Subject: Robot arm for our rental packing cells

We rent packing cells by the season to food and household goods packers. We need a floor-mounted six-axis robot arm for them, about 800 a year. Each customer's crew is new to it, so arms get driven into things. A crash should cost us a cheap part and an hour, not a casting.

The arm carries 6 kg, gripper included, with the load's centre up to 60 mm ahead of the tool flange and 60 mm off its axis. Reach is 1422 mm from the swing axis to the wrist centre. It swings at least 150° each way. We need 180°/s at the three main axes, 360°/s at the next two and 540°/s at the flange, and it must return to a point within 0.1 mm. It runs two shifts a day in dry halls full of cardboard dust.

Our stands take four M16 bolts on a 260 mm square, and the base may be at most 350 mm wide. Nominal mass is 130 kg; our trucks allow 5% over. Grippers fit ISO 9409-1-40-4-M6 and need two 6 mm air lines and sixteen signal wires at the elbow. Our own cabinet holds the 200 V servo amplifiers and the brake supply. ISO 10218-1 applies.

Arms stand unpowered for months between hires. They must still know their position afterwards, and routine upkeep must not lose it.

We aim at 9,000 dollars per arm without the cabinet. We understand you have machining centres, lathes, grinding, sheet metal, welding, printing and a paint line, and buy from moulders, forges, die casters, foundries, extruders, gear cutters and the drive and bearing trade.

---

**What the load asks of each joint**

1. **Work from full stretch.** I allow 20 kg for the lower arm, 19 for the elbow with its drives, 8 for the forearm, 2 for the wrist. With everything level the shoulder holds 9.81 × (20×0.30 + 19×0.65 + 8×1.06 + 2×1.30 + 6×1.43) = 373 N m. The elbow holds about 103 N m. The load's centre lies √(155² + 60²) = 166 mm from the wrist centre, so roll and bend each hold 9.8 N m plus about 1 for the wrist itself. Twist holds 58.9 × 0.06 = 3.5 N m. Swing turns about 47 kg m².

**Reaching 1422 mm without a heavy arm**

2. **A plain serial arm.** The links are 150 mm forward, 614 up the lower arm, then 155 up and 640 along the forearm: 150 + 614 + √(155² + 640²) = 1422 mm. A parallel linkage would keep the elbow motor low, but adds joints to wear and limits folding. Carrying motor and reducer at the elbow costs about 10 × 9.81 × 0.614 = 60 N m, which the shoulder can afford.

3. **The roll axis lies 155 above the elbow axis.** The roll motor's cover reaches 62 below its axis and the elbow boss 76 above its own, so the motor can lie over the elbow.

4. **A one-sided lower arm.** A fork would need two aligned cheeks and would shut the harness in. One box-shaped arm lets the elbow motor lie on the far side and the hoses on the near side.

5. **Iron below the elbow, aluminium above it.** Base, turning head and lower arm are ductile iron; elbow housing, forearm and wrist are A356. An aluminium lower arm would save mass, but the 130 kg allows iron, which is stiffer and cheaper, and the price decides. At 1029 N m the arm's slotted section sees about 13 MPa in bending; its twist under swing's 900 N m has to be worked out before strength is ruled out.

**Drives that take knocks and return to 0.1 mm**

6. **Cycloidal reducers on axes 1 to 3, strain-wave sets on 4 to 6.** Plain gear trains have too much backlash. Strain-wave sets are light enough for the forearm, but cycloidal ones stand shocks better where a crash arrives. Swing and shoulder share one reducer size and one pinion, and the three wrist axes share one motor, for price.

| Axis | Needs at rest, N m | Motor through gears, N m | Reducer rating, N m |
|---|---|---|---|
| Swing | inertia only | 2.9 × 140 × 0.74 = 300 | 412 |
| Shoulder | 373 | 5.4 × 140 × 0.70 = 529 | 412 |
| Elbow | 103 | 2.9 × 121 × 0.70 = 246 | 167 |
| Roll, bend | 11 | 0.32 × 80 × 0.74 = 19 | 22 |
| Twist | 3.5 | 0.32 × 50 × 0.70 = 11 | 16 |

At its 900 N m peak, swing reaches 220°/s in about 3.84 × 47 / 900 = 0.2 s, leaving out the rotor's inertia. Its motor then turns at 36.7 × 140 = 5130 rpm, under its limit of 5500.

7. **Bearings and joints.** The cycloidal reducers' own main bearings carry axes 1 to 3. Nine M10 screws hold each large carrier: 9 × 25 kN × 0.15 × 0.037 m = 1250 N m of friction, above the 1029 peak. A crossed-roller bearing, 55 × 120 × 15, carries the forearm. Even the elbow's whole peak of 412 N m puts 2 × 412 / 0.085 = 9.7 kN on it, against 29.5 static.

**A slim wrist**

8. **Motors 5 and 6 lie across the forearm and drive by belts.** They sit 156 and 228 mm behind the wrist axis. Placed at the wrist they would widen it and load the joints behind it. Long shafts from behind the elbow would need more gears. Peak belt pull is 0.95 / 0.0115 = 83 N. Twist passes through a mitre pair, so bending the wrist drags the flange and the controller must correct it.

**Cables through ±170° of swing**

9. **A rolling loop round the swing hub.** A hollow reducer would let the cables pass through the middle, but costs more and pushes the motor aside. Instead nine strands lie in two layers inside the drum, within the base's width limit. They bend at 64 mm for the Ø8 cables (8 diameters) and 54.5 mm for the Ø7 ones (7.8). Where they move, they slide only on acetal. Above, two bellows hoses carry the six that go further past shoulder and elbow.

**Crashes, dust and months without power**

10. **Replaceable stop pins on axes 1 to 3.** A polyurethane sleeve takes a slow knock; a crash bends the steel pin. Full-stretch swing holds 0.5 × 47 × 3.84² = 350 J. At about 450 MPa the Ø20 pin bends at 20³ / 6 × 450 = 600,000 N mm, or 600 N m, so it has spent that energy when it is bent by 350 / 600 = 0.58 rad, or 33°. The elbow's pin is Ø14, because it stands in aluminium.

11. **Seals where grease meets motors or dust.** The pinion seals run at up to π × 0.032 × 5130 / 60 = 8.6 m/s, so they are FKM; the other lip seals are NBR.

12. **Battery-backed absolute encoders.** The pack is changed with the cabinet on and a stop button pressed, so the encoders' 5 V supply keeps the counts meanwhile. Battery and board come out on a lid of their own, and the connector plate stays on. Facing dimples at each axis's zero let a fitter reset it after a repair.

**How the pieces are made**

- Large housings, wrist body, motor cover and side covers: sand cast, with 3 mm of machining stock and 1.2° of draft, then milled. At 800 a year patterns are cheap, and cores give closed boxes that a die can't.
- Hubs, shafts and gear housings: turned; C45 for journals and where seals run or threads work hard, 6061 elsewhere.
- Pinions: 16MnCr5, hobbed, case-hardened, ground in bore and seal land.
- Flat covers, sheet plates and brackets: laser-cut steel, bent where needed.
- Loop tray, liner, ledge and combs: laser-cut acetal; the liner is then rolled hot.
- Bought: motors, reducers, bearings, seals, belts, mitre gears, hoses, connectors.

**Order of assembly and service**

1. Fit the loop's tray, lower comb, liner and ledge in the base, laying in the harness's loop on the way, then reducer 1.
2. Bolt the hub under the head, lower both onto the reducer, then lower motor 1 into its well.
3. Fit reducer 2, motor 2 and the lower arm.
4. Build the elbow with reducer 3 and motor 3, and bolt it on.
5. Fit the roll bearing and shaft from the front, then gears and motor from behind.
6. Build the wrist on the bench, set it in the fork, fit motors and belts, and bolt the forearm to the roll shaft.
7. Draw the harness on through the arm and connect it, grease, close the covers and set the zeros.

Belts are reached under the side covers, the roll leads through a hatch, and motor 4 under a cover that slides off the harness once the hose's flange and the user socket's lead are undone.

**Check against the brief**

- 6 kg at the stated offset: joint torques met at rest by calculation, except at the shoulder, which has least in hand: 373 of 412 N m, to be worked out again with hoses, cables and the breakaway clutch. Full-speed cycles are to be tested.
- Reach: met, 1422 mm.
- Mass: estimated 130.8 kg of 136.5 allowed, without the clutch; not shown until an arm is weighed.
- Swing: met, ±170°.
- Speeds: the motors' speed limits allow 220, 200, 220, 410, 410 and 610°/s. Not shown under load: lifting at full stretch at 180°/s takes 373 × 3.14 / 0.70 = 1670 W from the 900 W shoulder motor, whose torque curve must be checked.
- Return within 0.1 mm: to be tested. The encoders sit on the motors and don't see wind-up in the gears.
- Stand: met; four holes on 260, 305 mm wide over the datum pads.
- Tool flange, air lines, signal wires: met in kind and number; the two 6 mm air lines end at plugged M10 × 1 ports, behind 2.5 mm fittings and 3.5 mm drillings, so their flow is to be tested.
- 200 V cabinet: every motor is wound for it. The buyer has yet to confirm peaks of 17, 19 and 10 A for motors 1 to 3, 2.5 A for the brakes and the encoders' protocol.
- Two shifts and dust: to be tested.
- Crash repair: at the ends of travel of axes 1 to 3, to be tested, with the time it takes to draw a bent pin from its blind socket, which needs a knock-out hole. The swing pin bends at 600 / 0.021 = 29 kN, which puts 29,000 × 18 / 1600 = 326 MPa on the head's cast lug, above the 250 MPa at which plain ductile iron yields, so the lug must be thicker. Against an obstacle within the range, missed: no cheap part of the arm is made to give there, and axes 4 to 6 have no stops. The controller must hold axes 4 to 6 within ±180, ±135 and ±360° and, for blows on the links, stop the motors when they draw more current than the move needs. Before release, a breakaway clutch that cuts the motors must go between tool flange and gripper, repeat the flange's bolt pattern, have wires of its own beside the gripper's sixteen and be counted in the joint loads. Its tripping moment has to be worked out: above the load's 58.9 × √(0.06² + 0.06²) = 5.0 N m at rest plus what the clutch's own length and full acceleration add, and low enough for the wrist's gears: a blow 60 mm ahead of the flange bears on the bend axis with (95 + 60) / 60 = 2.6 times the moment that it puts on the clutch. The model doesn't have the clutch or its wires. Crash trials must show whether clutch and controller spare the castings.
- Position kept without power and through a battery change: met, with the cabinet on during the change; battery life 8 Ah / 0.3 mA = 26,700 h, three years, to be tested. A belt change loses it on axis 5 or 6: a lock for the pulleys must be added.
- ISO 10218-1: to be assessed with the cabinet. Every axis has a brake.
- 9,000 dollars: not costed; due before release. Iron castings and shared drives serve it.

Weak spots still open:

- The shoulder hose bends to about R53 at one end of travel, against its R50 rating, and its Ø8 cables to 6.6 diameters: their maker must allow that, or travel must be cut.
- Some folded poses let links meet, so the controller must bar them: forearm on head or base, and lower arm on the rear box.
- The base's foot is thicker than the walls that feed it in casting; the foundry must add feeders or chills there, and first castings should be sectioned.

design.py (build123d, millimetres) builds the pieces and their assembly, and ends with product, the parts list, where each made piece names the folder of its shop programs. Its other words: bodies: what moves as one, the first standing still; joins: how the copies of a body hold; joints: a tree, each at 0 in the pose drawn; couples: gears, screws, belts and cables; cables: drawn only; order: each copy with the way it comes from, and how far; show: about six seconds of the product at work; stands: false if it is held, hung or bolted down; mounted: what a wall, door or bench holds; yearly: how many are made in a year; spec: the ratings, loads, sizes and flows of such a product; drives: what moves each axis; tools: tool points with their payload. Part 1 of 5:

FILE: design.py
"""Six-axis handling robot: 6 kg payload, 1422 mm reach, 130 kg."""

import math
from bisect import bisect
from collections import namedtuple
from contextlib import contextmanager
from functools import cache
from itertools import accumulate

from build123d import *


# ---------------------------------------------------------------- axes and pose
SHOULDER_X, SHOULDER_Z = 150, 450
ARM_LENGTH = 614
ELBOW_RISE = 155
FOREARM_LENGTH = 640
FLANGE_X = 95
SWING, LEAN, PITCH, BEND = 25, -24.7, 26.4, -66  # head on the base, lower arm from upright, forearm from level, wrist from straight

HEAD = Location()
BASE = Rot(0, 0, -SWING)
ARM = Pos(SHOULDER_X, 0, SHOULDER_Z) * Rot(0, LEAN, 0)  # z along the lower arm
ELBOW = Pos((ARM * Pos(0, 0, ARM_LENGTH)).position) * Rot(0, -PITCH, 0)
FOREARM = ELBOW * Pos(0, 0, ELBOW_RISE)  # x along the roll axis
WRIST = FOREARM * Pos(FOREARM_LENGTH, 0, 0) * Rot(0, -BEND, 0)  # x toward the flange
SHOULDER_AT, ELBOW_AT, TOP_AT, WRIST_AT = (SHOULDER_X, SHOULDER_Z), (0, -ELBOW_RISE), (0, ARM_LENGTH), (FOREARM_LENGTH, 0)
SIDES = {"+Z": Plane.XY, "-Z": Plane((0, 0, 0), (1, 0, 0), (0, 0, -1)), "+X": Plane.YZ, "-X": Plane((0, 0, 0), (0, 1, 0), (-1, 0, 0)),
         "-Y": Plane.XZ, "+Y": Plane((0, 0, 0), (1, 0, 0), (0, 1, 0))}

# ---------------------------------------------------------------- shop sizes
STOCK = 3  # machining stock on castings
DRAFT = 1.2
LEAD_IN = 0.5
DRILL_POINT, JIG_DRILL_POINT = 0.18, 0.3  # of the diameter, at 140 and 118 degrees
SLIP, FINE, TIGHT = 0.03, 0.01, 0.01  # off a spigot; off one that centres a gear; at a bearing's seat
H7 = 0.02  # the middle of that tolerance, in seats over 100
MILLED = 0.12  # play in the two seats that centre no gear, and are too large for the boring head
NIP, HUB_NIP = 0.15, 0.01  # left between two pieces that clamp a bearing's ring; under a flexspline, whose screws draw it shut
PIN_PRESS, PIN_PLAY = 0.02, 0.02  # reamed under size in the hole that holds a dowel, and over in the one that comes off it
PITCHES = {3: 0.5, 4: 0.7, 5: 0.8, 6: 1, 8: 1.25, 10: 1.5, 12: 1.75}
CLEAR = {3: 3.4, 4: 4.5, 5: 5.5, 6: 6.6, 8: 9, 10: 11}
SHEET = 3  # covers
CONDUIT_D, CONDUIT_BORE = 42, 36
FITTING, FITTING_T, FITTING_SCREWS, FITTING_COLLAR = (58, 58), 4, (46, 46), 8  # the flange that grips a conduit's end
GLAND, GLAND_PITCH, GLAND_HEIGHT = 25, 1.5, 16  # split gland; the motors' plugs pass its thread
MOTOR_LEADS, GLAND_HOLES = (8, 7), (4.2, -5.2)  # power and encoder
PORT, PORT_DEPTH, PORT_CORE = 10, 11, 9  # M10 x 1, for grease and air
SMALL_PORT, SMALL_PORT_DEPTH = 5, 6.5  # for the grease of axes 4 to 6
GREASE_GROOVE, MARK_D, MARK_DEPTH = (10, 4), 3, 0.6
Clip = namedtuple("Clip", "d height reach legs", defaults=(1.8,))  # P-clip: its bundle, and where that lies from the screw
LEAD_CLIP = Clip(13, 8.8, 14)
# A stop pin's sleeve takes a slow knock, and a crash bends the pin. Those of axes 1 and 2 stand in iron and bend at 600 N m: the swing's 350 J are spent within 35 degrees.
# That of axis 3 stands in aluminium and bends at 160 to 230 N m: the forearm's 48 J are spent within 17 degrees, with 80 MPa at most at the root of the boss.
Stop = namedtuple("Stop", "name d socket press buffer")
STOP, ELBOW_STOP, STOP_FREE = Stop("Stop", 20, 34, 0.05, 28), Stop("Elbow stop", 14, 42, PIN_PRESS, 22), 36

# ---------------------------------------------------------------- bought drives
Motor = namedtuple("Motor", "flange clip plate circle screw pilot frame fins length brake cap cap_length shaft collar shoulder tip")
MOTOR_900 = Motor(130, 165, 12, 145, 8, 110, 128, 36, 160, 42, 74, 36, 19, 24, 5, 32)
MOTOR_500 = Motor(100, 134, 10, 115, 6, 95, 100, 28, 138, 38, 70, 36, 19, 24, 5, 32)
MOTOR_100 = Motor(60, 80, 6, 70, 4, 50, 60, 0, 70, 24, 40, 21, 8, 10.5, 14, 24.7)
Plug = namedtuple("Plug", "thread d length")
POWER_PLUG, ENCODER_PLUG = Plug(16, 22, 20), Plug(12, 15, 20)
POWER_COUPLER, ENCODER_COUPLER, USER_COUPLER = Plug(0, 11, 22), Plug(0, 9, 22), Plug(0, 16, 30)  # in the leads of the small motors and of the user socket
USER_FLANGE, USER_FLANGE_T, USER_SCREWS, USER_BODY = (30, 30), 3, (23, 23), 20  # user socket
# Cycloidal reducers: z = 0 is the carrier's face, and the other sizes are depths behind it.
Cycloid = namedtuple("Cycloid", "d circle count tapped spigot nose front back tail carrier carrier_circle carrier_angles cranks teeth gear")
CYCLOID_42 = Cycloid(159, 146, 16, True, 130, 6, 18, 42, 52, 112, 74, [g + a for g in (60, 180, 300) for a in (-26, 0, 26)], (0, 120, 240), 63, 53.5)
CYCLOID_20 = Cycloid(145, 130, 12, False, 112, 8, 16, 38, 48, 92, 68, [g + a for g in (0, 180) for a in (-35, 0, 35)], (90, 270), 54, 49.5)
RING_PINS, MODULE, PINION_TEETH, GEAR_WIDTH, BACKLASH = 40, 0.8, 18, 7, 0.06
CRANK_TURN = 90  # on axes 1 and 2 a crank stands at the grease groove, where the carrier has no screw
O_RING_CORD, O_RING_GROOVE = 2, 1.6
# Strain-wave set, size 17: z = 0 is the circular spline's seat.
WAVE_D, WAVE_WIDTH, WAVE_CIRCLE, WAVE_SCREWS, WAVE_PITCH_D = 60, 6.5, 54, 12, 43.18
WAVE_CUP, WAVE_HUB, WAVE_BOSS, WAVE_BOSS_T, WAVE_BORE, WAVE_BOSS_CIRCLE = 21.4, 11.1, 27, 3.6, 10, 19
WAVE_PIN_CIRCLE, WAVE_PIN, WAVE_PIN_LENGTH = 22, 3, 12
ROLL_RATIO, BEND_RATIO, TWIST_RATIO = 80, 80, 50
Bearing = namedtuple("Bearing", "bore d width track roller", defaults=(0, 0))  # track: where its rings part
SHAFT_BEARING, TRUNNION_BEARING, BEND_BEARING = Bearing(8, 16, 5, 10.8), Bearing(25, 37, 7, 29), Bearing(50, 65, 7, 58.6, 1.6)
BELT_BEARING, TAIL_BEARING = Bearing(8, 22, 7, 12.7), Bearing(30, 37, 4, 33)
SHIM = Bearing(31, 37, 0.3)  # chosen at assembly, to preload the two bearings of axis 5
SHAFT_SHIM = Bearing(13, 16, 0.3)  # chosen at assembly, for 0.02 of end play in the shaft of a wave generator
HUB_SHIM, WAVE_WASHER, WAVE_WASHER_T = Bearing(8, 10, 0.5), Bearing(12.8, 15.6, 0.9), 0.2
ROLL_BEARING, FLANGE_BEARING = Bearing(55, 120, 15, 85, 6), Bearing(30, 55, 10, 42.1, 3.8)
ROLL_INNER_CIRCLE, ROLL_OUTER_CIRCLE = 65, 105
PINION_SEAL, ROLL_SEAL, BEND_SEAL, FLANGE_SEAL, SHAFT_SEAL = Bearing(32, 47, 7), Bearing(35, 47, 7), Bearing(60, 68, 4), Bearing(50, 58, 4), Bearing(10, 14, 3)
Key = namedtuple("Key", "width length sunk edge")  # DIN 6885 A
LARGE_KEY, SMALL_KEY = Key(6, 20, 3.5, 0.3), Key(2, 8, 1.2, 0.2)
MITRE_TEETH, MITRE_MODULE, MITRE_BACK, MITRE_PIN = 20, 1, 20, 16
BELT_PITCH, BELT_WIDTH, PULLEY_TEETH = 3, 6, 24
BEND_BELT, TWIST_BELT = 128, 176  # teeth

# ---------------------------------------------------------------- base
FOOT, FOOT_T, FOOT_CORNER = 300, 20, 12
FLOOR_BOLTS, FLOOR_HOLE = 260, 18
LOCATING_HOLES = [(-98, -134), (98, 134)]
DATUM_PAD, DATUM_PROUD, DATUM_HIGH = 64, 2.5, 10  # on the edges of the foot
DRUM_R, DRUM_TOP, DRUM_WALL = 147, 168, 7
DECK_UNDER, DECK_TOP = 32, 42  # the floor that carries reducer 1
SWING_Z = 115  # face of reducer 1
PEDESTAL_R, GEAR_ROOM_R = 83, 61
BOX_REAR, BOX_FRONT, BOX_HALF, BOX_NECK, BOX_TOP, BOX_WALL, BOX_LIP = -244, -170, 135, 104, 130, 6, 14
PANEL_SCREWS = [(y * s, z) for s in (-1, 1) for y, z in ((127, 25), (127, 105), (45, 7.5), (45, 122))]
STOP_R, STOP_SEAT, STOP_BOSS = 160, 132, 38  # on the rear box
DOG, DOG_TIP = (24, 20), 153  # the lug on the head that meets the stop
BASE_PORT_R, BASE_PORT_ANGLE, PORT_RIB = DRUM_R - 0.5, 247.5, 9  # grease inlet, between two case screws and out of the loop's way
DECK_EARTH_AT, EARTH_BOSS, EARTH_RISE = (-8, -112), 16, 4  # its face is machined, and masked in painting

# ---------------------------------------------------------------- loop of the harness round the swing hub
# Nine high-flex strands lie side by side in two layers, between a comb on the deck and one in the head. Their bight follows the head at half its speed, bent to 7.7 diameters or more.
# They touch only acetal: a tray on the deck, a liner on the wall, and a ledge that carries the upper run in the sector where the bight never comes.
AIR_TUBE = 6
Strand = namedtuple("Strand", "d layer track across up finish", defaults=(0, 0, "black rubber"))  # its layer (0 is the outer) and track in the loop, and its place in the conduits
POWER_2, POWER_1, POWER_3, POWER_4_6 = (Strand(MOTOR_LEADS[0], 0, *place) for place in ((-15,), (-5,), (5, -2, -9), (15, 8, -7)))
AIR = Strand(AIR_TUBE, 1, -16.5, -11, 2, "blue plastic"), Strand(AIR_TUBE, 1, -9, -6, 9, "blue plastic")
USER, SIGNAL_1_2, SIGNAL_3_6 = (Strand(MOTOR_LEADS[1], 1, *place) for place in ((-1, 2, 10), (7.5,), (16, 10, 4)))
LOOP_STRANDS = POWER_1, POWER_2, POWER_3, POWER_4_6, SIGNAL_1_2, SIGNAL_3_6, USER, *AIR
LOOP_R, LOOP_LOW, LOOP_HIGH, LOOP_NEST = 111.5, 49, 177, 9.5  # the middle track; the outer layer's two runs, and how far the inner layer lies inside them
LOOP_TURN, LOOP_RISE = 36, 150  # where it turns back at zero swing, and where it starts to rise into the head
SLACK_TURN, SLACK_HIGH = 218, 118  # a second, still bight before the comb lets the connector plate out
TRAY_R, TRAY_ANGLES, TRAY_T, TRAY_SCREW_ANGLES = (90.5, 133), (-75, 131), 3, (-68, -5, 60, 124)
LEDGE_R, LEDGE_ANGLES, LEDGE_T, LEDGE_SCREW_ANGLES, LEDGE_RAMP = (92, 134.5), (125, 268), 5, (145, 200, 250), 3
LEDGE_Z, LEDGE_LUG = 158, (16, 10)
LINER_R, LINER_T, LINER_TOP, LINER_SCREW_ANGLE, LINER_SCREW_Z, LINER_SLOT = 137, 2, 181, 172, 148, 10  # the slots let it spring out against the cast wall
# Its five parts, as angles and lower edge: a screwed end, the band, the wall that the bight sweeps, the band again, and the other screwed end.
LINER_PARTS = [(-178, -166, 140), (-166, -88, LEDGE_Z + 1), (-88, 128, DECK_TOP + 2), (128, 166, LEDGE_Z + 1), (166, 178, 140)]
COMB, COMB_T, COMB_SCREWS, COMB_GRIP, COMB_BAR, DECK_COMB_ANGLE = (52, 16.6), 8, 45, 0.4, 8, 135

# ---------------------------------------------------------------- turning head
TABLE_R, TABLE_UNDER, TABLE_TOP = 160, 171, 192
HUB_SEAT, HUB_R, HUB_CIRCLE, HUB_SCREWS, HUB_FLANGE = 151, 89, 160, 12, 12
WELL_D, COLLAR_R, COLLAR_TOP = 142, 78, 248
HUB_PIN, HUB_PIN_LENGTH, HUB_PORT_R, GREASE_TUBE = 6, 16, 60.5, 100  # the grease leaves up a tube beside motor 1
MOTOR_GAP, CARRIER_WALL = 40, 16  # from a carrier's face to its motor's flange; the wall bolted to it
HUMP_R, HUMP_HALF, HUMP_UNDER, HUMP_TOP, HUMP_FRONT = 217, 92, 186, 253, -78
HUMP_SCREWS = [(x, y * s) for s in (-1, 1) for x, y in ((-88, 84), (-138, 84), (-188, 82), (-207, 30))]
CABLE_BOX = [(-70, 192, 6), (41, 192, 6), (83, 289, 9), (8, 335, 14), (-64, 268, 12)]  # x, z, corner radius
CABLE_BOX_Y, CONDUIT_Y = -211, -180
CABLE_BOX_FILLET = 25  # inside: the corners are ribs, which feed the rim as it freezes
SPARE_THREAD_AT = (-8, 290)  # in the box's cover, for a clip of the user's; a screw closes it
HEAD_WALL, HUMP_FLOOR = 6.5, 193.5
HUMP_COMB_AT, HUMP_OPENING = (-117, -27), [(-93, -21, 3), (-90, 20, 40), (-80, 43, 5), (-122, 66, 8), (-143, 22, 40), (-141, -21, 3)]  # the harness rises here
BOSS_R, BOSS_NEAR, BOSS_FAR, RECESS_R = 97, -100, 12, 87
BOSS_STEP, BOSS_STEP_Y = 2, -76  # the boss is narrower beside the arm's disc
SHOULDER_Y = -84  # face of reducer 2
# z, x0, x1, far side, near side, fullness
UPRIGHT = [(188, 22, 150, -88, 128, 2.6), (214, 27, 146, -72, 108, 3), (258, 36, 166, -52, 98, 3.6), (320, 50, 196, -30, 96, 5), (380, 57, 223, -15, 95, 6), (440, 60, 241, -8, 94, 6)]
UPRIGHT_ROOM = [(204, 32, 138, -66, 104, 2.8), (258, 42, 158, -45, 91, 3.6), (305, 52, 181, -28, 89, 4.5), (345, 60, 199, -17, 88, 5), (385, 65, 216, -7, 88, 6), (410, 67, 222, -4, 87, 6)]
LUG, LUG_Y = [(112, 520, 0), (160, 520, 0), (160, 562, 4), (112, 562, 4)], (-26, 9)  # it takes an M12 eyebolt
LIFT_PAD, LIFT_PAD_Y, LIFT_THREADS = (56, 188, 102, 214, 4), 122, [(67, 204), (91, 204)]  # for the shipping brackets
LIFT_RAMP = 45
SHOULDER_STOP_R, SHOULDER_STOP_ANGLE, SHOULDER_STOP_Y = 104, 223, -99
SHOULDER_PORT_Y = -60  # grease outlet on top of the boss
LEAD_HOLE_AT, LEAD_BOSS_Y, LEAD_BOSS_D = (105, 300), 42, 40  # leads of motor 2

# ---------------------------------------------------------------- lower arm
ARM_PARTING, ARM_WALL = -130, 8
DISC_R, DISC_FACE, DISC_CROWN, DISC_SKIRT = 88, -150, -162, -104
TOP_R, TOP_FACE, TOP_SCREW_SEAT = 59.5, -143, -134
ELBOW_Y = -120  # face of reducer 3
# z, x0, x1, inner side, outer side, fullness of the outer and the inner half
ARM_ROWS = [(z, -half, half, inner, outer, (n, 7), -ARM_PARTING) for z, half, inner, outer, n in (
    (30, 60, 106, 155, 4), (68, 54, 106, 166, 4), (102, 52, 106, 190, 6), (150, 51, 106, 203, 7), (300, 51, 106, 205, 7), (435, 52, 106, 202, 7), (490, 55, 108, 182, 7), (545, 58, 114, 152, 7),
    (585, TOP_R, 114, 146, 7), (ARM_LENGTH + TOP_R, TOP_R, 114, 146, 7))]
ARM_ROOM = (104, 500)
ARM_SLOTS, ARM_SLOT_WIDTH, ARM_SLOT_FLOOR = [(84, 166), (438, 536)], 54, -123
TIE_LEVELS, TIE_PITCH, ARM_SCREW_SEAT = (188, 392), 54, -201  # the screws that hold the tie plates of the conduits
ARM_SCREWS = [(x, z) for x in (-TIE_PITCH / 2, TIE_PITCH / 2) for z in TIE_LEVELS]
TIE_SEAT, TIE_PLATE, TIE_PLATE_T, TIE_BAR, TIE_SLOT, TIE_AXIS, TIE_WIDTH = -190, (68, 22), 5, 22, (5, 10), 30, 7.6
EAR_R, EAR_ANGLES, EAR_Y = 108, (28.5, 40), (-145, -108)  # the ear on the disc, which meets the shoulder's stop
STRIKER_X, STRIKER_Z = 60, 556  # the pad that meets the elbow's stop
POINTER_X = 76
ARM_EARTH_AT, ARM_EARTH_Y = (0, 146), -118  # behind the lower slot

# ---------------------------------------------------------------- elbow housing and motor cover
CASE_REAR, CASE_FRONT, RING_FRONT, RING_R = 112, 204, 222, 68
CASE_SECTION = (-62, 75, -68, 84, 4.5, 0)  # bottom, top, far side, near side, fullness, parting
CASE_WALL, CASE_END_WALL, CASE_SHOULDER, CASE_NECK = 6, 12, 138, 186
WEB_TOP = -64.5
WEB_THROAT = [(CASE_REAR + 1.5, -35, 0), (CASE_REAR + 1.5, WEB_TOP - 10, 12), (72, WEB_TOP, 40)]  # under the motor cover the web dips, and runs into the rear wall in a round
WEB = [(-62, -122, 0), (58, -192, 0), (84, -146, 60), (176, -62, 0), (176, -35, 0), *WEB_THROAT, (-26, WEB_TOP, 40)]
WEB_ROOM = [(87, -78.5, 4), (109, -113, 6), (167, -60, 4), (167, -30, 0), (CASE_REAR + CASE_END_WALL, -30, 0), (CASE_REAR + CASE_END_WALL, -78.5, 25)]
WEB_NEAR, WEB_FAR, WEB_END = -62, 50, (50, 78)
WEB_NEAR_WALL, WEB_FAR_WALL = 18, 7  # the near one carries the forearm into the reducer's boss
ELBOW_BOSS_R, ELBOW_BOSS_FAR, SCOOP_R, SCOOP_FILLET = 74, -48, (82, 112), 18
ELBOW_MOTOR_Y, SPACER_PILOT = -7, 90
AIR_PORTS, ELBOW_LEADS_AT = [(126, 42), (126, 19)], (118, -86)
ELBOW_STOP_R, ELBOW_STOP_ANGLE, ELBOW_STOP_Y, ELBOW_STOP_BOSS = 93, 49, -97, (34, 40)  # the boss is longer along the blow
SADDLE_Y, SADDLE_SPREAD = -79, 34  # its buttresses, which run out into the reducer's boss so many degrees to each side
ELBOW_PORT_ANGLE, ELBOW_PORT_Y = 165, -65  # grease inlet
HATCH, HATCH_WINDOW, HATCH_SCREWS, HATCH_X, HATCH_Y = (54, 72), (34, 52), (44, 62), 159, 70  # service opening of the roll loop, on the far side
AIR_ELBOW_Y, AIR_ELBOW_ANGLES, AIR_ELBOW_HEIGHT, AIR_ELBOW_REACH = -62, (10, 33), 13, 21
LEAD_BRACKET_ANGLE, LEAD_BRACKET_DROOP = -30, 12  # its screw on the reducer's case, and its turn about that screw
LEAD_BRACKET, LEAD_BRACKET_T = (20, 48, 62), 2  # width, reach past its screw, depth
COVER_HOOD, COVER_END, COVER_WALL = 50, -84, 4
HOOD_SECTION, CAP_ROOT, CAP_END = (-61, 71, -64, 81, 4.5, 0), (-60, 52, -45, 45, 2.6, 0), (-57, 41, -41, 41, 2.3, 0)
COVER_SCREWS, COVER_SCREW_SEAT = [(-60, -47), (-48, 60), (47, -45), (32, 60)], 59
CONDUIT_AT, SOCKET_AT, SOCKET_Y = (83, -13), (83, 42), -79
COVER_PAD = (52, -44, 61)  # the flat that carries both: its rear end, its lower and its upper edge
CABLE_WINDOW, CABLE_WINDOW_SIZE = (-63, -17), (26, 46)
ROLL_OUTPUT, ROLL_PILOT, ROLL_HOUSING_CIRCLE = 128, 66, 89
ROLL_FLANGE_D, ROLL_GAP = 93, 0.5  # the roll shaft's flange; the running gap round it, and behind the forearm's cast flange
ROLL_TUBE, ROLL_WINDOW, ROLL_WINDOW_X, ROLL_TIE_ANGLE, ROLL_TIE_XS = (40, 48), (28, 30), 166, -25, (155, 174)
ROLL_LEAD, ROLL_FLAT, ROLL_LEAD_X = 5, (7, 2), 164.5  # the four leads of motors 5 and 6 are round-flat cable, flat where they roll: two layers of two

# ---------------------------------------------------------------- forearm and wrist
NECK_R, NECK_RIB, NECK_RIB_R, NECK_FLANGE_R, NECK_FLANGE_T, NECK_CIRCLE, NECK_PILOT = 34, 18, 44, 47, 10, 80, 54
NECK_PIN, NECK_PIN_AT = 4, (42, 0)
SIDE_REAR, SIDE_R, SIDE_Y = 377, 48, 60  # centre of the rear arc, half height, the covers' seat
BELLY, BELLY_X, BELLY_T = (152, 108), 458, 2  # the black cover under the forearm
BELLY_SCREWS, BELLY_WINDOW, BELLY_WINDOW_X = (132, 96), (108, 56), 444
BAY_R, BAY_Y, FORK_X, FORK_Y, FOREARM_WALL = 39, 52, 538, 38.5, 5.5
CHEEK_BORE, CHEEK_CIRCLE, CHEEK_FLANGE = 64, 70, 76
SIDE_COVER_H, SIDE_COVER_RIM, SIDE_COVER_TOP_R, SIDE_COVER_WALL, SIDE_SCREW_SEAT = 25, 6, 33, 3.5, 8
SIDE_SCREW_R, SIDE_SCREW_XS = 43.5, (452, 564)
SIDE_BOSS_R = 7.5  # inside the cover, level with the screws' seats
WINDOW, PLATE_SIZE, PLATE_T, PLATE_SCREWS = (68, 64), (96, 66), 4, (80, 44)
BEND_MOTOR_X, TWIST_MOTOR_X = (FOREARM_LENGTH - (teeth - PULLEY_TEETH) * BELT_PITCH / 2 for teeth in (BEND_BELT, TWIST_BELT))
PULLEY_Y, PULLEY_LENGTH, PULLEY_FLANGE, WASHER_T = BAY_Y + MOTOR_100.shoulder, 11, 26, 1.5
BARREL_R, BARREL_HALF, COLLAR_D, WRIST_FACE = 42, 37, 80, 43
BEND_OUTPUT, BEND_BEARING_Y, TRUNNION_SEAT, TRUNNION_CIRCLE, TRUNNION_BEARING_Y = 20, 25, 28, 37, 45
GEAR_BORE, GEAR_CHAMBER, SLEEVE_SEAT, SLEEVE_CIRCLE, TWIST_HUB = 26, 23, 31, 35, 36
NOSE_D, NOSE_CIRCLE, NOSE_SCREW_SEAT, NOSE_END, FLANGE_BEARING_X = 73, 67, 85, 88, 71  # the screw heads lie flush, clear of a tool on the pilot
FLANGE_D, FLANGE_RECESS, FLANGE_CIRCLE = 50, 25, 40  # ISO 9409-1-40-4-M6

# ---------------------------------------------------------------- connector plate
HAN_AT, HAN_CUTOUT, HAN_HOLES, HAN_FLANGE = [(-88, 65), (-32, 65)], (35, 60), (32, 83), (43, 93)  # size 10 B bulkhead housings
PANEL_T, USER_AT, EARTH_AT, LUG_T, SPRING_WASHER_T = 4, (20, 98), (-60, 106), 1.6, 0.5
AIR_INLETS, UNION_THREAD, UNION_LENGTH = [(60, 100), (96, 100)], 14, 22
LID_AT, LID, LID_WINDOW, LID_SCREWS = (60, 46), (110, 66), (100, 42), (96, 54)  # battery and board come out on this lid, and the plate stays on
SHELF_Y, SHELF_Z, SHELF_WIDTH, SHELF_DEPTH, SHELF_LEG, SHELF_T = LID_AT[0], 27.5, 96, 70, 26, 3
BOARD_SIZE, BOARD_T, BOARD_HOLES, BOARD_AT, STANDOFF = (40, 56), 1.6, (32, 48), (38, -26), 8
BATTERY_SIZE, BATTERY_AT, BATTERY_HOLES = (54, 32, 30), (38, 21), 42


# ---------------------------------------------------------------- sketches
def area(points):
    return sum(p[0] * q[1] - p[1] * q[0] for p, q in zip(points, [*points[1:], points[0]])) / 2


def corners(points):
    """Each corner (x, y, radius) of a closed outline as the start, middle and end of its arc."""
    out = []
    for before, here, after in zip([points[-1], *points], points, [*points[1:], points[0]]):
        p, r = Vector(*here[:2]), here[2] if len(here) > 2 else 0
        a, b = (Vector(*before[:2]) - p).normalized(), (Vector(*after[:2]) - p).normalized()
        half = math.acos(max(-1, min(1, a.dot(b)))) / 2
        out.append((p + a * (r / math.tan(half)), p + (a + b).normalized() * (r / math.sin(half) - r), p + b * (r / math.tan(half))) if r else (p, p, p))
    return out


def outline(points, plane=Plane.XY):
    """A sketch from its corners."""
    arcs, edges = corners(points if area(points) > 0 else points[::-1]), []
    for (start, middle, end), (following, _, _) in zip(arcs, [*arcs[1:], arcs[0]]):
        if (end - start).length > 1e-6:
            edges.append(Edge.make_three_point_arc(start, middle, end))
        if (following - end).length > 1e-6:
            edges.append(Edge.make_line(end, following))
    return plane * Face(Wire(edges))


def profile(points, at=Location()):
    """A half section (radius, height, corner radius), to revolve about the z of at."""
    return at * outline(points, Plane.XZ)


def grown(points, by):
    """The outline moved outward."""
    turn = math.copysign(1, area(points))
    out = []
    for before, here, after in zip([points[-1], *points], points, [*points[1:], points[0]]):
        p = Vector(*here[:2])
        a, b = (p - Vector(*before[:2])).normalized(), (Vector(*after[:2]) - p).normalized()
        q = p + Vector(a.Y + b.Y, -a.X - b.X) * (turn * by / (1 + a.dot(b)))
        out.append((q.X, q.Y, max(here[2] + by * math.copysign(1, turn * a.cross(b).Z), 2) if len(here) > 2 and here[2] else 0))
    return out


def rectangle(x0, y0, x1, y1, r=0):
    return [(x0, y0, r), (x1, y0, r), (x1, y1, r), (x0, y1, r)]


def centred(size, at=(0, 0), r=0):
    return rectangle(at[0] - size[0] / 2, at[1] - size[1] / 2, at[0] + size[0] / 2, at[1] + size[1] / 2, r)


def disc_outline(d, at):
    return centred((d, d), at, d / 2)


def sector(radii, angles, level=0):
    """Part of a ring about z."""
    arcs = [Edge.make_circle(r, Plane.XY.offset(level), *angles) for r in radii]
    return Face(Wire([*arcs, *(Edge.make_line(arcs[0] @ end, arcs[1] @ end) for end in (0, 1))]))


def stadium(r):
    """The forearm's side, at this half height."""
    return rectangle(SIDE_REAR - r, -r, FOREARM_LENGTH + r, r, r)


def polar(d, angles, at=(0, 0)):
    return [(at[0] + d / 2 * math.cos(math.radians(a)), at[1] + d / 2 * math.sin(math.radians(a))) for a in angles]


def circle(d, count, at=(0, 0), staggered=False):
    return polar(d, [360 / count * (k + staggered / 2) for k in range(count)], at)


def grid(size, at=(0, 0)):
    return [p[:2] for p in centred(size, at)]


def spot(side, at, level):
    """The point at that level along the side's axis; at gives the other two coordinates, in their order."""
    k = "XYZ".index(side[1])
    return Vector(*at[:k], level, *at[k:])


def seat(side, at=(0, 0), level=0):
    """A place whose z looks out toward that side."""
    return Pos(spot(side, at, level)) * Location(SIDES[side])


def round_about(axis, angle, r, level=0):
    """A place at r from the z of axis, whose own z looks outward."""
    return axis * Rot(0, 0, angle) * seat("+X", (0, level), r)


def axis_of(place):
    return Axis(place.position, Plane(place).z_dir)


def lean(depth):
    return abs(depth) * math.tan(math.radians(DRAFT))


def stepped(outside, inside, edge=LEAD_IN):
    """The half section of a turned piece. outside, inside: levels and diameters in turn, from the low end up. Its edges are chamfered."""
    def run(sizes):
        return [(d / 2, z) for k, d in enumerate(sizes[1::2]) for z in (sizes[2 * k], sizes[2 * k + 2])]
    points, out = run(outside) + run(inside)[::-1], []
    for before, here, after in zip([points[-1], *points], points, [*points[1:], points[0]]):
        p, a, b = Vector(*here), Vector(*before) - Vector(*here), Vector(*after) - Vector(*here)
        if here[0] > 3 and a.cross(b).Z < 0 and min(a.length, b.length) >= 2.5 * edge:
            out += [tuple(p + way.normalized() * edge)[:2] for way in (a, b)]
        elif (p - Vector(*before)).length > 1e-6:
            out.append(here)
    return out


def gear_outline(teeth, turn=0):
    """Involute teeth of 20 degrees, the first on +x unless turned."""
    pitch = MODULE * teeth / 2
    base, root, tip = pitch * math.cos(math.radians(20)), pitch - 1.25 * MODULE, pitch + MODULE

    def point(r, middle, way):
        involute = lambda radius: math.tan(a := math.acos(min(1, base / radius))) - a
        angle = middle + way * ((math.pi * MODULE / 2 - BACKLASH) / (2 * pitch) + involute(pitch) - involute(r))
        return Vector(r * math.cos(angle), r * math.sin(angle))
    edges, start = [], max(base, root)
    for k in range(teeth):
        middle, following = (math.radians(turn) + 2 * math.pi * n / teeth for n in (k, k + 1))
        up, down = ([point(r, middle, way) for r in (start, (start + tip) / 2, tip)] for way in (-1, 1))
        edges += [Edge.make_three_point_arc(*up), Edge.make_line(up[-1], down[-1]), Edge.make_three_point_arc(*down[::-1])]
        gap = [down[0], *([point(root, middle, 1), point(root, following, -1)] if root < base else []), point(start, following, -1)]
        edges += [Edge.make_line(p, q) for p, q in zip(gap, gap[1:])]
    return Face(Wire(edges))


# ---------------------------------------------------------------- machined features
# side: where the tool comes from. top, floor: levels along that axis. at: the other two coordinates.
Flat = namedtuple("Flat", "name side box top floor")
Bore = namedtuple("Bore", "name side at d top floor cored fit island", defaults=(0, False, 0))  # cored: what is open already
Pocket = namedtuple("Pocket", "name side points top floor")
Holes = namedtuple("Holes", "name side at d top floor kind through pitch", defaults=("drill", False, 0))  # kind: drill, tap, ream or sink
Passage = namedtuple("Passage", "name start end d")  # a hole between two points, drilled in a jig
Tapping = namedtuple("Tapping", "name place d depth through pitch", defaults=(False, 0))  # a thread down the z of place, drilled in a jig


def port(name, side, at, top, depth=PORT_DEPTH, through=False):
    return Holes(name, side, at, PORT, top, top - math.copysign(depth, sum(SIDES[side].z_dir)), "tap", through, 1)


def under(place, depth):
    return (place * Pos(0, 0, -depth)).position


def grease_way(place, depth, d=PORT):
    """A port for a plug, and its passage. A long one is drilled through at the size of the thread's core."""
    thread = Tapping("Grease port", place, d, PORT_DEPTH, pitch=1) if d == PORT else Tapping("Grease port", place, d, SMALL_PORT_DEPTH)
    return [thread, Passage("Grease passage", place.position, under(place, depth), 0.6 * d if depth < 5 * PORT else PORT_CORE)]


def mark(place):
    """A dimple. Each axis has two, which face each other at its zero."""
    return Passage("Zero mark", under(place, -0.5), under(place, MARK_DEPTH), MARK_D)


def stop_socket(side, at, level, size=STOP):
    return Holes("Socket of the stop pin", side, [at], size.d, level, level - (size.socket + 1) * sum(SIDES[side].z_dir), "ream")


def pitch_of(holes):
    return holes.pitch or PITCHES[holes.d]


def machine(features):
    """Takes the features out of the part that is being built."""
    for kind in (Flat, Pocket, Bore, Holes, Tapping, Passage):
        tools = []
        for f in (f for f in features if isinstance(f, kind)):
            if kind is Passage:
                place, depth = Location(Plane(f.start, z_dir=f.end - f.start)), (f.end - f.start).length
                tools.append(place * Solid.revolve(profile([(0, 0), (f.d / 2, 0), (f.d / 2, depth), (0, depth + JIG_DRILL_POINT * f.d)]), 360, Axis.Z))
                continue
            depth = f.depth if kind is Tapping else abs(f.top - f.floor)
            if kind in (Flat, Pocket):
                points = rectangle(*f.box) if kind is Flat else f.points
                face = outline([(u, v * (-1 if f.side in ("-X", "+Y", "-Z") else 1), r) for u, v, r in points], Plane(seat(f.side, level=f.floor)))
                tools.append(Solid.extrude(face, SIDES[f.side].z_dir * depth))
                continue
            r = f.d / 2
            if kind is Bore:
                mouth = [(r, depth - LEAD_IN), (r + LEAD_IN, depth)] if f.fit else [(r, depth)]
                section, places = [(f.island / 2, 0), (r, 0), *mouth, (f.island / 2, depth)], [seat(f.side, f.at, f.floor)]
            else:
                jig = kind is Tapping
                pilot = (jig or f.kind == "tap") and not f.through
                core, run_out, top = *((r - pitch_of(f) / 2, 2 * pitch_of(f)) if pilot else (0, 0)), depth + jig
                section = [*([(0, -run_out - (JIG_DRILL_POINT if jig else DRILL_POINT) * 2 * core), (core, -run_out), (core, 0)] if pilot else [(0, 0)]), (r, 0), (r, top), (0, top)]
                places = [f.place * Pos(0, 0, -depth)] if jig else [seat(f.side, at, f.floor) for at in f.at]
            tool = Solid.revolve(profile(section), 360, Axis.Z)
            tools += [place * tool for place in places]
        if tools:
            add(tools, mode=Mode.SUBTRACT)


def keyway(key, shaft, level):
    """A closed keyway on +x of a shaft along z."""
    return Pocket("Keyway", "+X", centred((key.width, key.length), (0, level), key.width / 2), shaft / 2, shaft / 2 - key.sunk)


def keyway_top(key, shaft):
    return shaft / 2 - key.sunk + key.width + 0.2


def hub_keyway(key, shaft, level):
    return outline(rectangle(0, -key.width / 2, keyway_top(key, shaft), key.width / 2), Plane.XY.offset(level))


# ---------------------------------------------------------------- sculpted bodies
def section(x, y0, y1, z0, z1, n, mid, slope, side):
    """The outline across X at x: y0 to y1 wide at height mid, z0 to z1 high. n: 2 an ellipse, 3 full, 6 nearly square; (above, below) if they differ. Both halves lean in from mid by slope, the draft."""
    y, half, edges = (y0 + y1) / 2, (y1 - y0) / 2, []
    for high, power in zip((z1 - mid, z0 - mid), n if isinstance(n, tuple) else (n, n)):
        if abs(high) < 1e-6:
            edges.append(Edge.make_line((x, y1, mid), (x, y0, mid)))
            continue
        lean = min(slope * abs(high), 0.6 * half)
        turns = [k * math.pi / 400 for k in range(401)]
        rise = [abs(math.sin(t)) ** (2 / power) if 0 < k < 400 else 0 for k, t in enumerate(turns)]
        fine = [Vector(x, y + (half - lean * r) * math.copysign(abs(math.cos(t)) ** (2 / power), math.cos(t)), mid + high * r) for t, r in zip(turns, rise)]
        run = [0, *accumulate((b - a).length for a, b in zip(fine, fine[1:]))]
        spots = [(bisect(run, s := run[-1] * k / 12) - 1, s) for k in range(1, 12)]
        points = [fine[0], *(fine[i] + (fine[i + 1] - fine[i]) * ((s - run[i]) / (run[i + 1] - run[i])) for i, s in spots), fine[-1]]
        ways = [Vector(0, -lean, way * high).normalized() * (run[-1] / 12) for way in (1, -1)]
        edges.append(Edge.make_spline(points, ways, parameters=list(range(13)), scale=False))
    return Wire([edges[side < 0], Edge.make_line((x, y0, mid), (x, y1, mid))] if side else edges)


def rounded(s, depth, how):
    """Rows that close the end s over depth: a "dome", a barrel about "y" or "z" (which narrows at its tip, for draft), or "flat" with an edge of that radius."""
    x, y0, y1, z0, z1, n, mid = s
    y, out = (y0 + y1) / 2, []
    for f in (0.12, 0.2, 0.3, 0.4, 0.5, 0.6, 0.7, 0.8, 0.87, 0.93, 0.97, 0.99, 1):
        fy, fz = {"dome": (f, f), "y": (1, f), "z": (f, 1 - (1 - f) ** 4 * 1.3), "flat": (1, 1)}[how]
        edge = abs(depth) * (1 - f) * (how == "flat")
        out.append((x + depth * (1 - math.sqrt(1 - f * f)), y + (y0 - y) * fy + edge, y + (y1 - y) * fy - edge, mid + (z0 - mid) * fz + edge, mid + (z1 - mid) * fz - edge, n, mid))
    return out


def even(rows):
    """Rows at even steps, on curves that pass through the given ones and never overshoot them: a loft through uneven sections bulges."""
    flat = [(*r[:5], *(r[5] if isinstance(r[5], tuple) else (r[5], r[5])), r[6]) for r in rows]
    steps = [math.hypot(b[0] - a[0], max(abs(v - u) for u, v in zip(a[1:5], b[1:5]))) for a, b in zip(flat, flat[1:])]
    rates = [[(v - u) / h for u, v in zip(a, b)] for a, b, h in zip(flat, flat[1:], steps)]
    slopes = [rates[0], *([2 * p * q / (p + q) if p * q > 0 else 0 for p, q in zip(a, b)] for a, b in zip(rates, rates[1:])), rates[-1]]
    out, count = [], min(max(round(sum(steps) / 15), 20), 40)
    for i in range(count):
        s, k = i * sum(steps) / (count - 1), 0
        while k < len(steps) - 1 and s > steps[k]:
            s, k = s - steps[k], k + 1
        t, h = s / steps[k], steps[k]
        r = [(1 + 2 * t) * (1 - t) ** 2 * a + t * (1 - t) ** 2 * h * p + t * t * (3 - 2 * t) * b + t * t * (t - 1) * h * q for a, b, p, q in zip(flat[k], flat[k + 1], slopes[k], slopes[k + 1])]
        out.append((*r[:5], (r[5], r[6]), r[7]))
    return out


def laid(rows, wall, start, end, past):
    rows = [(*r[:5], r[5] if len(r) > 5 else 2.5, r[6] if len(r) > 6 else (r[3] + r[4]) / 2) for r in rows]
    if wall:
        slope = lambda k, i: (rows[min(k + 1, len(rows) - 1)][i] - rows[max(k - 1, 0)][i]) / (rows[min(k + 1, len(rows) - 1)][0] - rows[max(k - 1, 0)][0])
        rows = [(r[0], *(r[i] + wall * math.hypot(1, slope(k, i)) * (1 if i % 2 else -1) for i in range(1, 5)), *r[5:]) for k, r in enumerate(rows)]
    for way, how in ((1, start), (-1, end)):
        first, rest = (rows[0], rows[1:]) if way > 0 else (rows[-1], rows[-2::-1])
        first = (first[0] + way * (wall if how else -past * bool(wall)), *first[1:])
        rows = ((rounded(first, way * max(how[0] - wall, 1), how[1]) if how else [first]) + rest)[::way]
    return even(rows)


def body(rows, wall=0.0, start=None, end=None, side=0, past=1.0, draft=1.5, at=Plane.XY):
    """A smooth solid along X through rows (x, y0, y1, z0, z1, n, mid); n and mid may be left off; mid = z0 (a flat bottom) is for solid bodies with square or dome ends only.
    start, end: (depth, "dome", "y", "z" or "flat") closes that end inside the first or last x, round or with an edge radius, and the next row lies further in than depth; None cuts it square and leaves it open.
    With wall: the room inside, which runs past an open end. side: 1 or -1 gives only what lies above or below mid; a room then reaches 1 past it, so that a half shell is the one less the other. at: where X, Y and Z lie."""
    rows = [(*r[:6], r[6] - side * bool(wall)) for r in laid(rows, wall, start, end, past)]
    near = [(rows[max(k - 1, 0)], rows[min(k + 1, len(rows) - 1)]) for k in range(len(rows))]
    steep = [min(math.hypot(1, max(abs(b[1] - a[1]), abs(b[2] - a[2])) / (b[0] - a[0])), 4) for a, b in near]
    return Solid.make_loft([at * section(*r, math.tan(math.radians(draft)) * s, side) for r, s in zip(rows, steep)])


# ---------------------------------------------------------------- base
CASE_SCREWS_42 = circle(CYCLOID_42.circle, CYCLOID_42.count, staggered=True)
SWING_CASE_Z, DECK_EARTH_Z = SWING_Z - CYCLOID_42.back, DECK_TOP + 2
BASE_PORT = round_about(Location(), BASE_PORT_ANGLE, BASE_PORT_R, DECK_TOP + 2)
DECK_COMB = Rot(0, 0, DECK_COMB_ANGLE) * Pos(LOOP_R, 0, DECK_TOP + TRAY_T)
TRAY_SCREWS, LEDGE_SCREWS, LINER_SCREW_ANGLES = polar(2 * LOOP_R, TRAY_SCREW_ANGLES), polar(2 * LOOP_R, LEDGE_SCREW_ANGLES), (-LINER_SCREW_ANGLE, LINER_SCREW_ANGLE)


def comb_threads(place, depth, through=False):
    return [Tapping("Thread of the harness comb", place * Pos(*at), 3, depth, through) for at in circle(COMB_SCREWS, 2)]


@cache
def base_skin():
    rear, top = BOX_REAR - STOCK - lean(BOX_TOP), DRUM_TOP + STOCK
    half_plan = [(rear, BOX_HALF + 2, 5), (BOX_FRONT + 2, BOX_HALF + 2, 12), (BOX_FRONT + 2, BOX_NECK + 2, 10), (-60, BOX_NECK + 2, 0)]
    floor = Plane.XY.offset(-STOCK)
    with BuildPart() as skin:
        extrude(outline([*half_plan, *((x, -y, r) for x, y, r in half_plan[::-1])], floor), BOX_TOP + STOCK, taper=DRAFT)
        fillet(skin.edges().group_by(Axis.Z)[-1].filter_by(lambda e: BOX_REAR + 1 < e.center().X < -61), 2)
        extrude(outline(centred((FOOT, FOOT), r=FOOT_CORNER), floor), FOOT_T + STOCK, taper=DRAFT)
        for angle in (-90, 0, 90):  # datum pads
            extrude(Rot(0, 0, angle) * outline(centred((20, DATUM_PAD), (FOOT / 2 + DATUM_PROUD - 10, 0), 2), floor), DATUM_HIGH + STOCK, taper=DRAFT)
        revolve(profile([(0, 0), (DRUM_R + 2, 0), (DRUM_R + 2, FOOT_T + 0.5), (DRUM_R, FOOT_T + 4, 6), (DRUM_R - lean(top - FOOT_T), top), (0, top)]), Axis.Z)
        extrude(outline(centred((STOP_BOSS + 6, STOP_BOSS), (3 - STOP_R, 0), 12), Plane.XY.offset(BOX_TOP - 1)), STOP_SEAT + STOCK - BOX_TOP + 1, taper=DRAFT)  # pad of the stop
    return skin.part

@cache
def base_rooms():
    inner, top = DRUM_R - DRUM_WALL, DRUM_TOP + STOCK + 10
    with BuildPart() as rooms:
        extrude(outline(rectangle(-BOX_NECK + BOX_WALL, BOX_WALL + 1, BOX_NECK - BOX_WALL, BOX_TOP - BOX_WALL, 6), Plane.YZ.offset(BOX_FRONT - 10)), 80)
        Cylinder(DRUM_R, 2 * top, mode=Mode.SUBTRACT)
        extrude(outline(rectangle(-BOX_HALF + BOX_WALL, BOX_WALL + 1, BOX_HALF - BOX_WALL, BOX_TOP - BOX_WALL, 8), Plane.YZ.offset(BOX_REAR + BOX_LIP)), BOX_FRONT - BOX_WALL - BOX_REAR - BOX_LIP)
        extrude(outline(rectangle(-BOX_HALF + BOX_LIP + 1, BOX_LIP, BOX_HALF - BOX_LIP - 1, BOX_TOP - BOX_LIP - 1, 8), Plane.YZ.offset(BOX_REAR - 15)), 40)
        extrude(outline(rectangle(-66, DECK_TOP + 8, 66, BOX_TOP - BOX_LIP - 1, 15), Plane.YZ.offset(BOX_FRONT - 5)), 70)  # cable window
        pedestal = SWING_CASE_Z + STOCK
        revolve(profile([(0, DECK_TOP), (GEAR_ROOM_R, DECK_TOP, 4), (GEAR_ROOM_R, pedestal), (PEDESTAL_R, pedestal), (PEDESTAL_R + 1, DECK_TOP, 6), (inner - 1, DECK_TOP, 6), (LINER_R, BOX_TOP), (LINER_R, top), (0, top)]), Axis.Z)
        revolve(profile([(0, -10), (inner, -10), (inner - 2, DECK_UNDER, 6), (PEDESTAL_R + 6, DECK_UNDER), (PEDESTAL_R, DECK_UNDER - 2), (GEAR_ROOM_R + 2, DECK_UNDER - 2), (GEAR_ROOM_R - 4, DECK_UNDER), (0, DECK_UNDER)]), Axis.Z)
        boss = centred((STOP_BOSS, STOP_BOSS - 4), (2 - STOP_R, 0), 12)  # under the stop
        extrude(outline(boss, Plane.XY.offset(STOP_SEAT - STOP.socket - 9)), STOP.socket + 6, mode=Mode.SUBTRACT)
        with Locations(BASE_PORT):  # rib of the grease passage
            Cylinder(PORT_RIB, DRUM_R - PEDESTAL_R + 4, align=(Align.CENTER, Align.CENTER, Align.MAX), mode=Mode.SUBTRACT)
        with Locations((*DECK_EARTH_AT, DECK_TOP)):
            Cylinder(EARTH_BOSS / 2, 2 * EARTH_RISE, mode=Mode.SUBTRACT)
        with Locations(DECK_COMB):  # pad of the comb, level with the tray
            Box(COMB[0] + 8, COMB_T + 4, 2 * TRAY_T, align=(Align.CENTER, Align.CENTER, Align.MAX), mode=Mode.SUBTRACT)
        for angle in LEDGE_SCREW_ANGLES:  # lugs of the ledge
            half = LEDGE_LUG[0] / 2
            extrude(Rot(0, 0, angle) * outline(rectangle(LOOP_R - half, -half, DRUM_R, half, half), Plane.XY.offset(LEDGE_Z)), -LEDGE_LUG[1], mode=Mode.SUBTRACT)
    return rooms.part


BASE_CUTS = [
    Flat("Mounting face", "-Z", (BOX_REAR - 10, -FOOT / 2 - 4, FOOT / 2 + 4, FOOT / 2 + 4), -STOCK, 0),
    Bore("Seat of the case screws", "-Z", (0, 0), 2 * PEDESTAL_R + 16, DECK_UNDER - 2, DECK_UNDER, 2 * GEAR_ROOM_R - 12),
    Holes("Floor bolt holes", "-Z", grid((FLOOR_BOLTS, FLOOR_BOLTS)), FLOOR_HOLE, 0, FOOT_T, through=True),
    Holes("Locating holes", "-Z", LOCATING_HOLES, 12, 0, FOOT_T, "ream", True),
    Bore("Rim of the drum", "+Z", (0, 0), 2 * DRUM_R + 4, DRUM_TOP + STOCK, DRUM_TOP, 2 * (DRUM_R - 2 * DRUM_WALL)),
    Bore("Face of the pedestal", "+Z", (0, 0), 2 * PEDESTAL_R + 6, SWING_CASE_Z + STOCK, SWING_CASE_Z, 2 * GEAR_ROOM_R),
    Bore("Seat of reducer 1", "+Z", (0, 0), CYCLOID_42.spigot + MILLED, SWING_CASE_Z, SWING_Z - CYCLOID_42.tail - 1, 2 * GEAR_ROOM_R, True),
    Holes("Case screw holes", "+Z", CASE_SCREWS_42, CLEAR[6], SWING_CASE_Z, DECK_UNDER - 2, through=True),
    Holes("Seat of the stop", "+Z", [(-STOP_R, 0)], STOP.buffer + 1, STOP_SEAT + STOCK, STOP_SEAT, "sink"),
    stop_socket("+Z", (-STOP_R, 0), STOP_SEAT),
    Holes("Earth face", "+Z", [DECK_EARTH_AT], EARTH_BOSS + 2, DECK_TOP + EARTH_RISE, DECK_EARTH_Z, "sink"),
    Flat("Seat of the connector plate", "-X", (-BOX_HALF - 4, -2, BOX_HALF + 4, BOX_TOP + 2), BOX_REAR - 2 * STOCK, BOX_REAR),
    Holes("Connector plate threads", "-X", PANEL_SCREWS, 5, BOX_REAR, BOX_REAR + 9, "tap"),
]
BASE_DRILLING = [
    *grease_way(BASE_PORT, BASE_PORT_R - GEAR_ROOM_R + 3),
    mark(seat("+Y", (0, DRUM_TOP - 5), DRUM_R - lean(DRUM_TOP - FOOT_T))),
    *comb_threads(DECK_COMB, 7.5),
    Holes("Tray threads", "+Z", TRAY_SCREWS, 4, DECK_TOP, DECK_UNDER, "tap", True),
    Holes("Ledge threads", "+Z", LEDGE_SCREWS, 4, LEDGE_Z, LEDGE_Z - LEDGE_LUG[1], "tap", True),
    *(Tapping("Liner thread", round_about(Location(), angle, DRUM_R - lean(LINER_SCREW_Z - FOOT_T), LINER_SCREW_Z), 4, DRUM_WALL + 1, True) for angle in LINER_SCREW_ANGLES),
    Holes("Earth thread", "+Z", [DECK_EARTH_AT], 4, DECK_EARTH_Z, DECK_UNDER, "tap", True),
]


def make_base():
    with BuildPart() as base:
        add(base_skin())
        add(base_rooms(), mode=Mode.SUBTRACT)
        machine(BASE_CUTS + BASE_DRILLING)
    return base.part


# ---------------------------------------------------------------- turning head
UPRIGHT_PLANE = Plane((0, 0, 0), (0, 0, 1), (0, 1, 0))  # rows run up z, with their height along +y
SHOULDER_MOTOR_Y = SHOULDER_Y + MOTOR_GAP
CABLE_BOX_SCREWS = [(x, z) for x, z, _ in grown(CABLE_BOX, -8)]
HEAD_CONDUIT_WAY = Vector(CABLE_BOX[3][1] - CABLE_BOX[2][1], 0, CABLE_BOX[2][0] - CABLE_BOX[3][0]).normalized()
HEAD_CONDUIT = Vector((CABLE_BOX[2][0] + CABLE_BOX[3][0]) / 2, CONDUIT_Y, (CABLE_BOX[2][1] + CABLE_BOX[3][1]) / 2)
CONDUIT_FACE = Plane(HEAD_CONDUIT + HEAD_CONDUIT_WAY * lean(CABLE_BOX_Y - STOCK - CONDUIT_Y), HEAD_CONDUIT_WAY.cross(Vector(0, 1, 0)), HEAD_CONDUIT_WAY - Vector(0, lean(1), 0)).location
HUMP_COMB = Pos(*HUMP_COMB_AT, HUMP_FLOOR) * Rot(0, 0, 180)
SHOULDER_STOP_AT = polar(2 * SHOULDER_STOP_R, [SHOULDER_STOP_ANGLE], SHOULDER_AT)[0]
SHOULDER_PORT = seat("+Z", (SHOULDER_X, SHOULDER_PORT_Y), SHOULDER_Z + BOSS_R - lean(SHOULDER_PORT_Y))
GROOVE_END = CYCLOID_42.carrier / 2 - 3


def upward(rows, mid=0):
    """Rows whose last two sizes count toward -y, laid out for UPRIGHT_PLANE."""
    return [(z, x0, x1, -near, -far, n[::-1] if isinstance(n, tuple) else n, mid) for z, x0, x1, far, near, n, *_ in rows]


def hump_plan(inset=0, front=HUMP_FRONT, level=0):
    """The hump from above: round about the swing axis at the rear."""
    with BuildSketch() as plan:
        Circle(HUMP_R - inset)
        add(outline(rectangle(-HUMP_R - 10, inset - HUMP_HALF, front, HUMP_HALF - inset)), mode=Mode.INTERSECT)
        fillet(plan.vertices().group_by(Axis.X)[0], 16 - inset / 2)
    return Pos(0, 0, level) * plan.sketch


def drafted(points, near, far=0, edge=0):
    """A side outline (x, z) drawn from the parting at y = 0 to near, where it has its size, and to far."""
    with BuildPart() as block:
        parting = grown(points, lean(near))
        extrude(outline(parting, SIDES["-Y"]), -near, taper=DRAFT)
        if far:
            extrude(outline([(x, -z, r) for x, z, r in parting], SIDES["+Y"]), far, taper=DRAFT)
        if edge:
            ends = block.edges().group_by(Axis.Y)
            fillet(ends[0] + (ends[-1] if far else []), edge)
    return block.part


@cache
def head_skin():
    shoulder, under = seat("+Y", SHOULDER_AT), HUB_SEAT - STOCK
    with BuildPart() as skin:
        revolve(profile([(0, under), (HUB_R, under), (HUB_R, TABLE_TOP - 3, 6), (TABLE_R - 16, TABLE_TOP - 9, 4), (TABLE_R - 13, TABLE_UNDER), (TABLE_R, TABLE_UNDER, 2), (TABLE_R, TABLE_TOP, 7),
                         (COLLAR_R + 1, TABLE_TOP + 7, 10), (COLLAR_R, COLLAR_TOP, 4), (0, COLLAR_TOP)]), Axis.Z)
        extrude(hump_plan(front=HUMP_FRONT + 22, level=HUMP_UNDER), HUMP_TOP + STOCK - HUMP_UNDER)
        add(drafted(CABLE_BOX, CABLE_BOX_Y - STOCK))
        add(body(upward(UPRIGHT), at=UPRIGHT_PLANE))
        step = [(BOSS_R - lean(BOSS_STEP_Y) - BOSS_STEP, BOSS_STEP_Y - 2, 4), (BOSS_R - lean(BOSS_STEP_Y), BOSS_STEP_Y + 2, 6)]
        revolve(profile([(0, BOSS_NEAR), (BOSS_R - lean(BOSS_NEAR) - BOSS_STEP, BOSS_NEAR, 2), *step, (BOSS_R, 0), (BOSS_R - 0.4, BOSS_FAR, 3), (0, BOSS_FAR)], shoulder), axis_of(shoulder))
        add(drafted(LUG, *LUG_Y, 2.5))  # lug on top of the shoulder
        add(drafted(rectangle(*LIFT_PAD), -LIFT_PAD_Y, LIFT_PAD_Y, 3))
        x0, z0, x1, z1, r = LIFT_PAD
        loft([outline(rectangle(x0 + 1, z0 + 8, x1 - 1 + run / 8, z1 - 1 + run, r), Plane.XZ.offset(LIFT_PAD_Y - 1 - run)) for run in (0, LIFT_RAMP)], ruled=True)  # its ramp into the upright
        add(drafted(rectangle(STOP_R - DOG[0] / 2, DOG_TIP, STOP_R + DOG[0] / 2, TABLE_TOP + 3, 3), -DOG[1] / 2, DOG[1] / 2, 2))
        add(drafted(disc_outline(LEAD_BOSS_D, LEAD_HOLE_AT), -10, LEAD_BOSS_Y + STOCK))  # boss of the gland
        add(drafted(disc_outline(STOP_BOSS - 4, SHOULDER_STOP_AT), SHOULDER_STOP_Y - STOCK))
    return skin.part


@cache
def head_rooms():
    shoulder, r = seat("+Y", SHOULDER_AT), WELL_D / 2 - STOCK
    with BuildPart() as rooms:
        add(body(upward(UPRIGHT_ROOM), start=(5, "flat"), end=(8, "flat"), at=UPRIGHT_PLANE))
        with Locations(shoulder):
            Cylinder(BOSS_R - 1, 2 * TABLE_R, mode=Mode.SUBTRACT)
        with Locations(seat("+Y", SHOULDER_STOP_AT, SHOULDER_STOP_Y)):  # round the stop's socket
            Cylinder(STOP_BOSS / 2 - 2, 2 * (STOP.socket + 9), mode=Mode.SUBTRACT)
        extrude(hump_plan(HEAD_WALL, HUMP_FRONT - 2, HUMP_FLOOR), HUMP_TOP - 12 - HUMP_FLOOR)
        extrude(hump_plan(16, HUMP_FRONT - 11, HUMP_TOP - 20), 35)
        extrude(outline(HUMP_OPENING, Plane.XY.offset(TABLE_UNDER)), 35)
        revolve(profile([(0, HUB_SEAT - 10), (r, HUB_SEAT - 10), (r, TABLE_UNDER), (WELL_D / 2, TABLE_UNDER + 8), (WELL_D / 2, 344, 14), (0, 352)]), Axis.Z)
        inside = [(x, z, CABLE_BOX_FILLET) for x, z, _ in grown(CABLE_BOX, 1 - HEAD_WALL)]
        extrude(outline(inside, Plane.XZ.offset(-BOSS_NEAR + 10)), -CABLE_BOX_Y + BOSS_NEAR - 22)
        extrude(outline(grown(CABLE_BOX, -15), Plane.XZ.offset(-CABLE_BOX_Y - 20)), 35)
        with Locations(CONDUIT_FACE):
            Cylinder(CONDUIT_BORE / 2 - 0.5, 20)
        extrude(outline([(-63, 202, 8), (22, 202, 8), (22, 312, 8), (6, 322, 10), (-58, 264, 10)], Plane.XZ.offset(15)), 100)
        extrude(outline(rectangle(-85, 199, -30, 238, 10), Plane.YZ.offset(HUMP_FRONT - 12)), 50)  # way from the hump to the cable box
        extrude(outline(rectangle(-80, -42, -40, 5), Plane.XY.offset(HUMP_TOP + STOCK + 1)), 50)  # the cable box ends square at the well
        wall, motor = SHOULDER_Y + CARRIER_WALL + STOCK, SHOULDER_MOTOR_Y + STOCK
        bore = MOTOR_900.pilot / 2 - STOCK
        revolve(profile([(0, wall), (bore, wall), (bore, motor), (RECESS_R, motor), (RECESS_R + 2, BOSS_FAR + 10), (0, BOSS_FAR + 10)], shoulder), axis_of(shoulder))
        nose, near = SHOULDER_Y - CYCLOID_42.nose, BOSS_NEAR - 10
        revolve(profile([(0, SHOULDER_Y - STOCK), (bore, SHOULDER_Y - STOCK), (bore, nose - 1), (67, nose - 1), (67, near), (0, near)], shoulder), axis_of(shoulder))
        revolve(profile([(72, near), (72, SHOULDER_MOTOR_Y - 24, 5), (RECESS_R, SHOULDER_MOTOR_Y - 24, 5), (RECESS_R + 1, near)], shoulder), axis_of(shoulder))
    return rooms.part
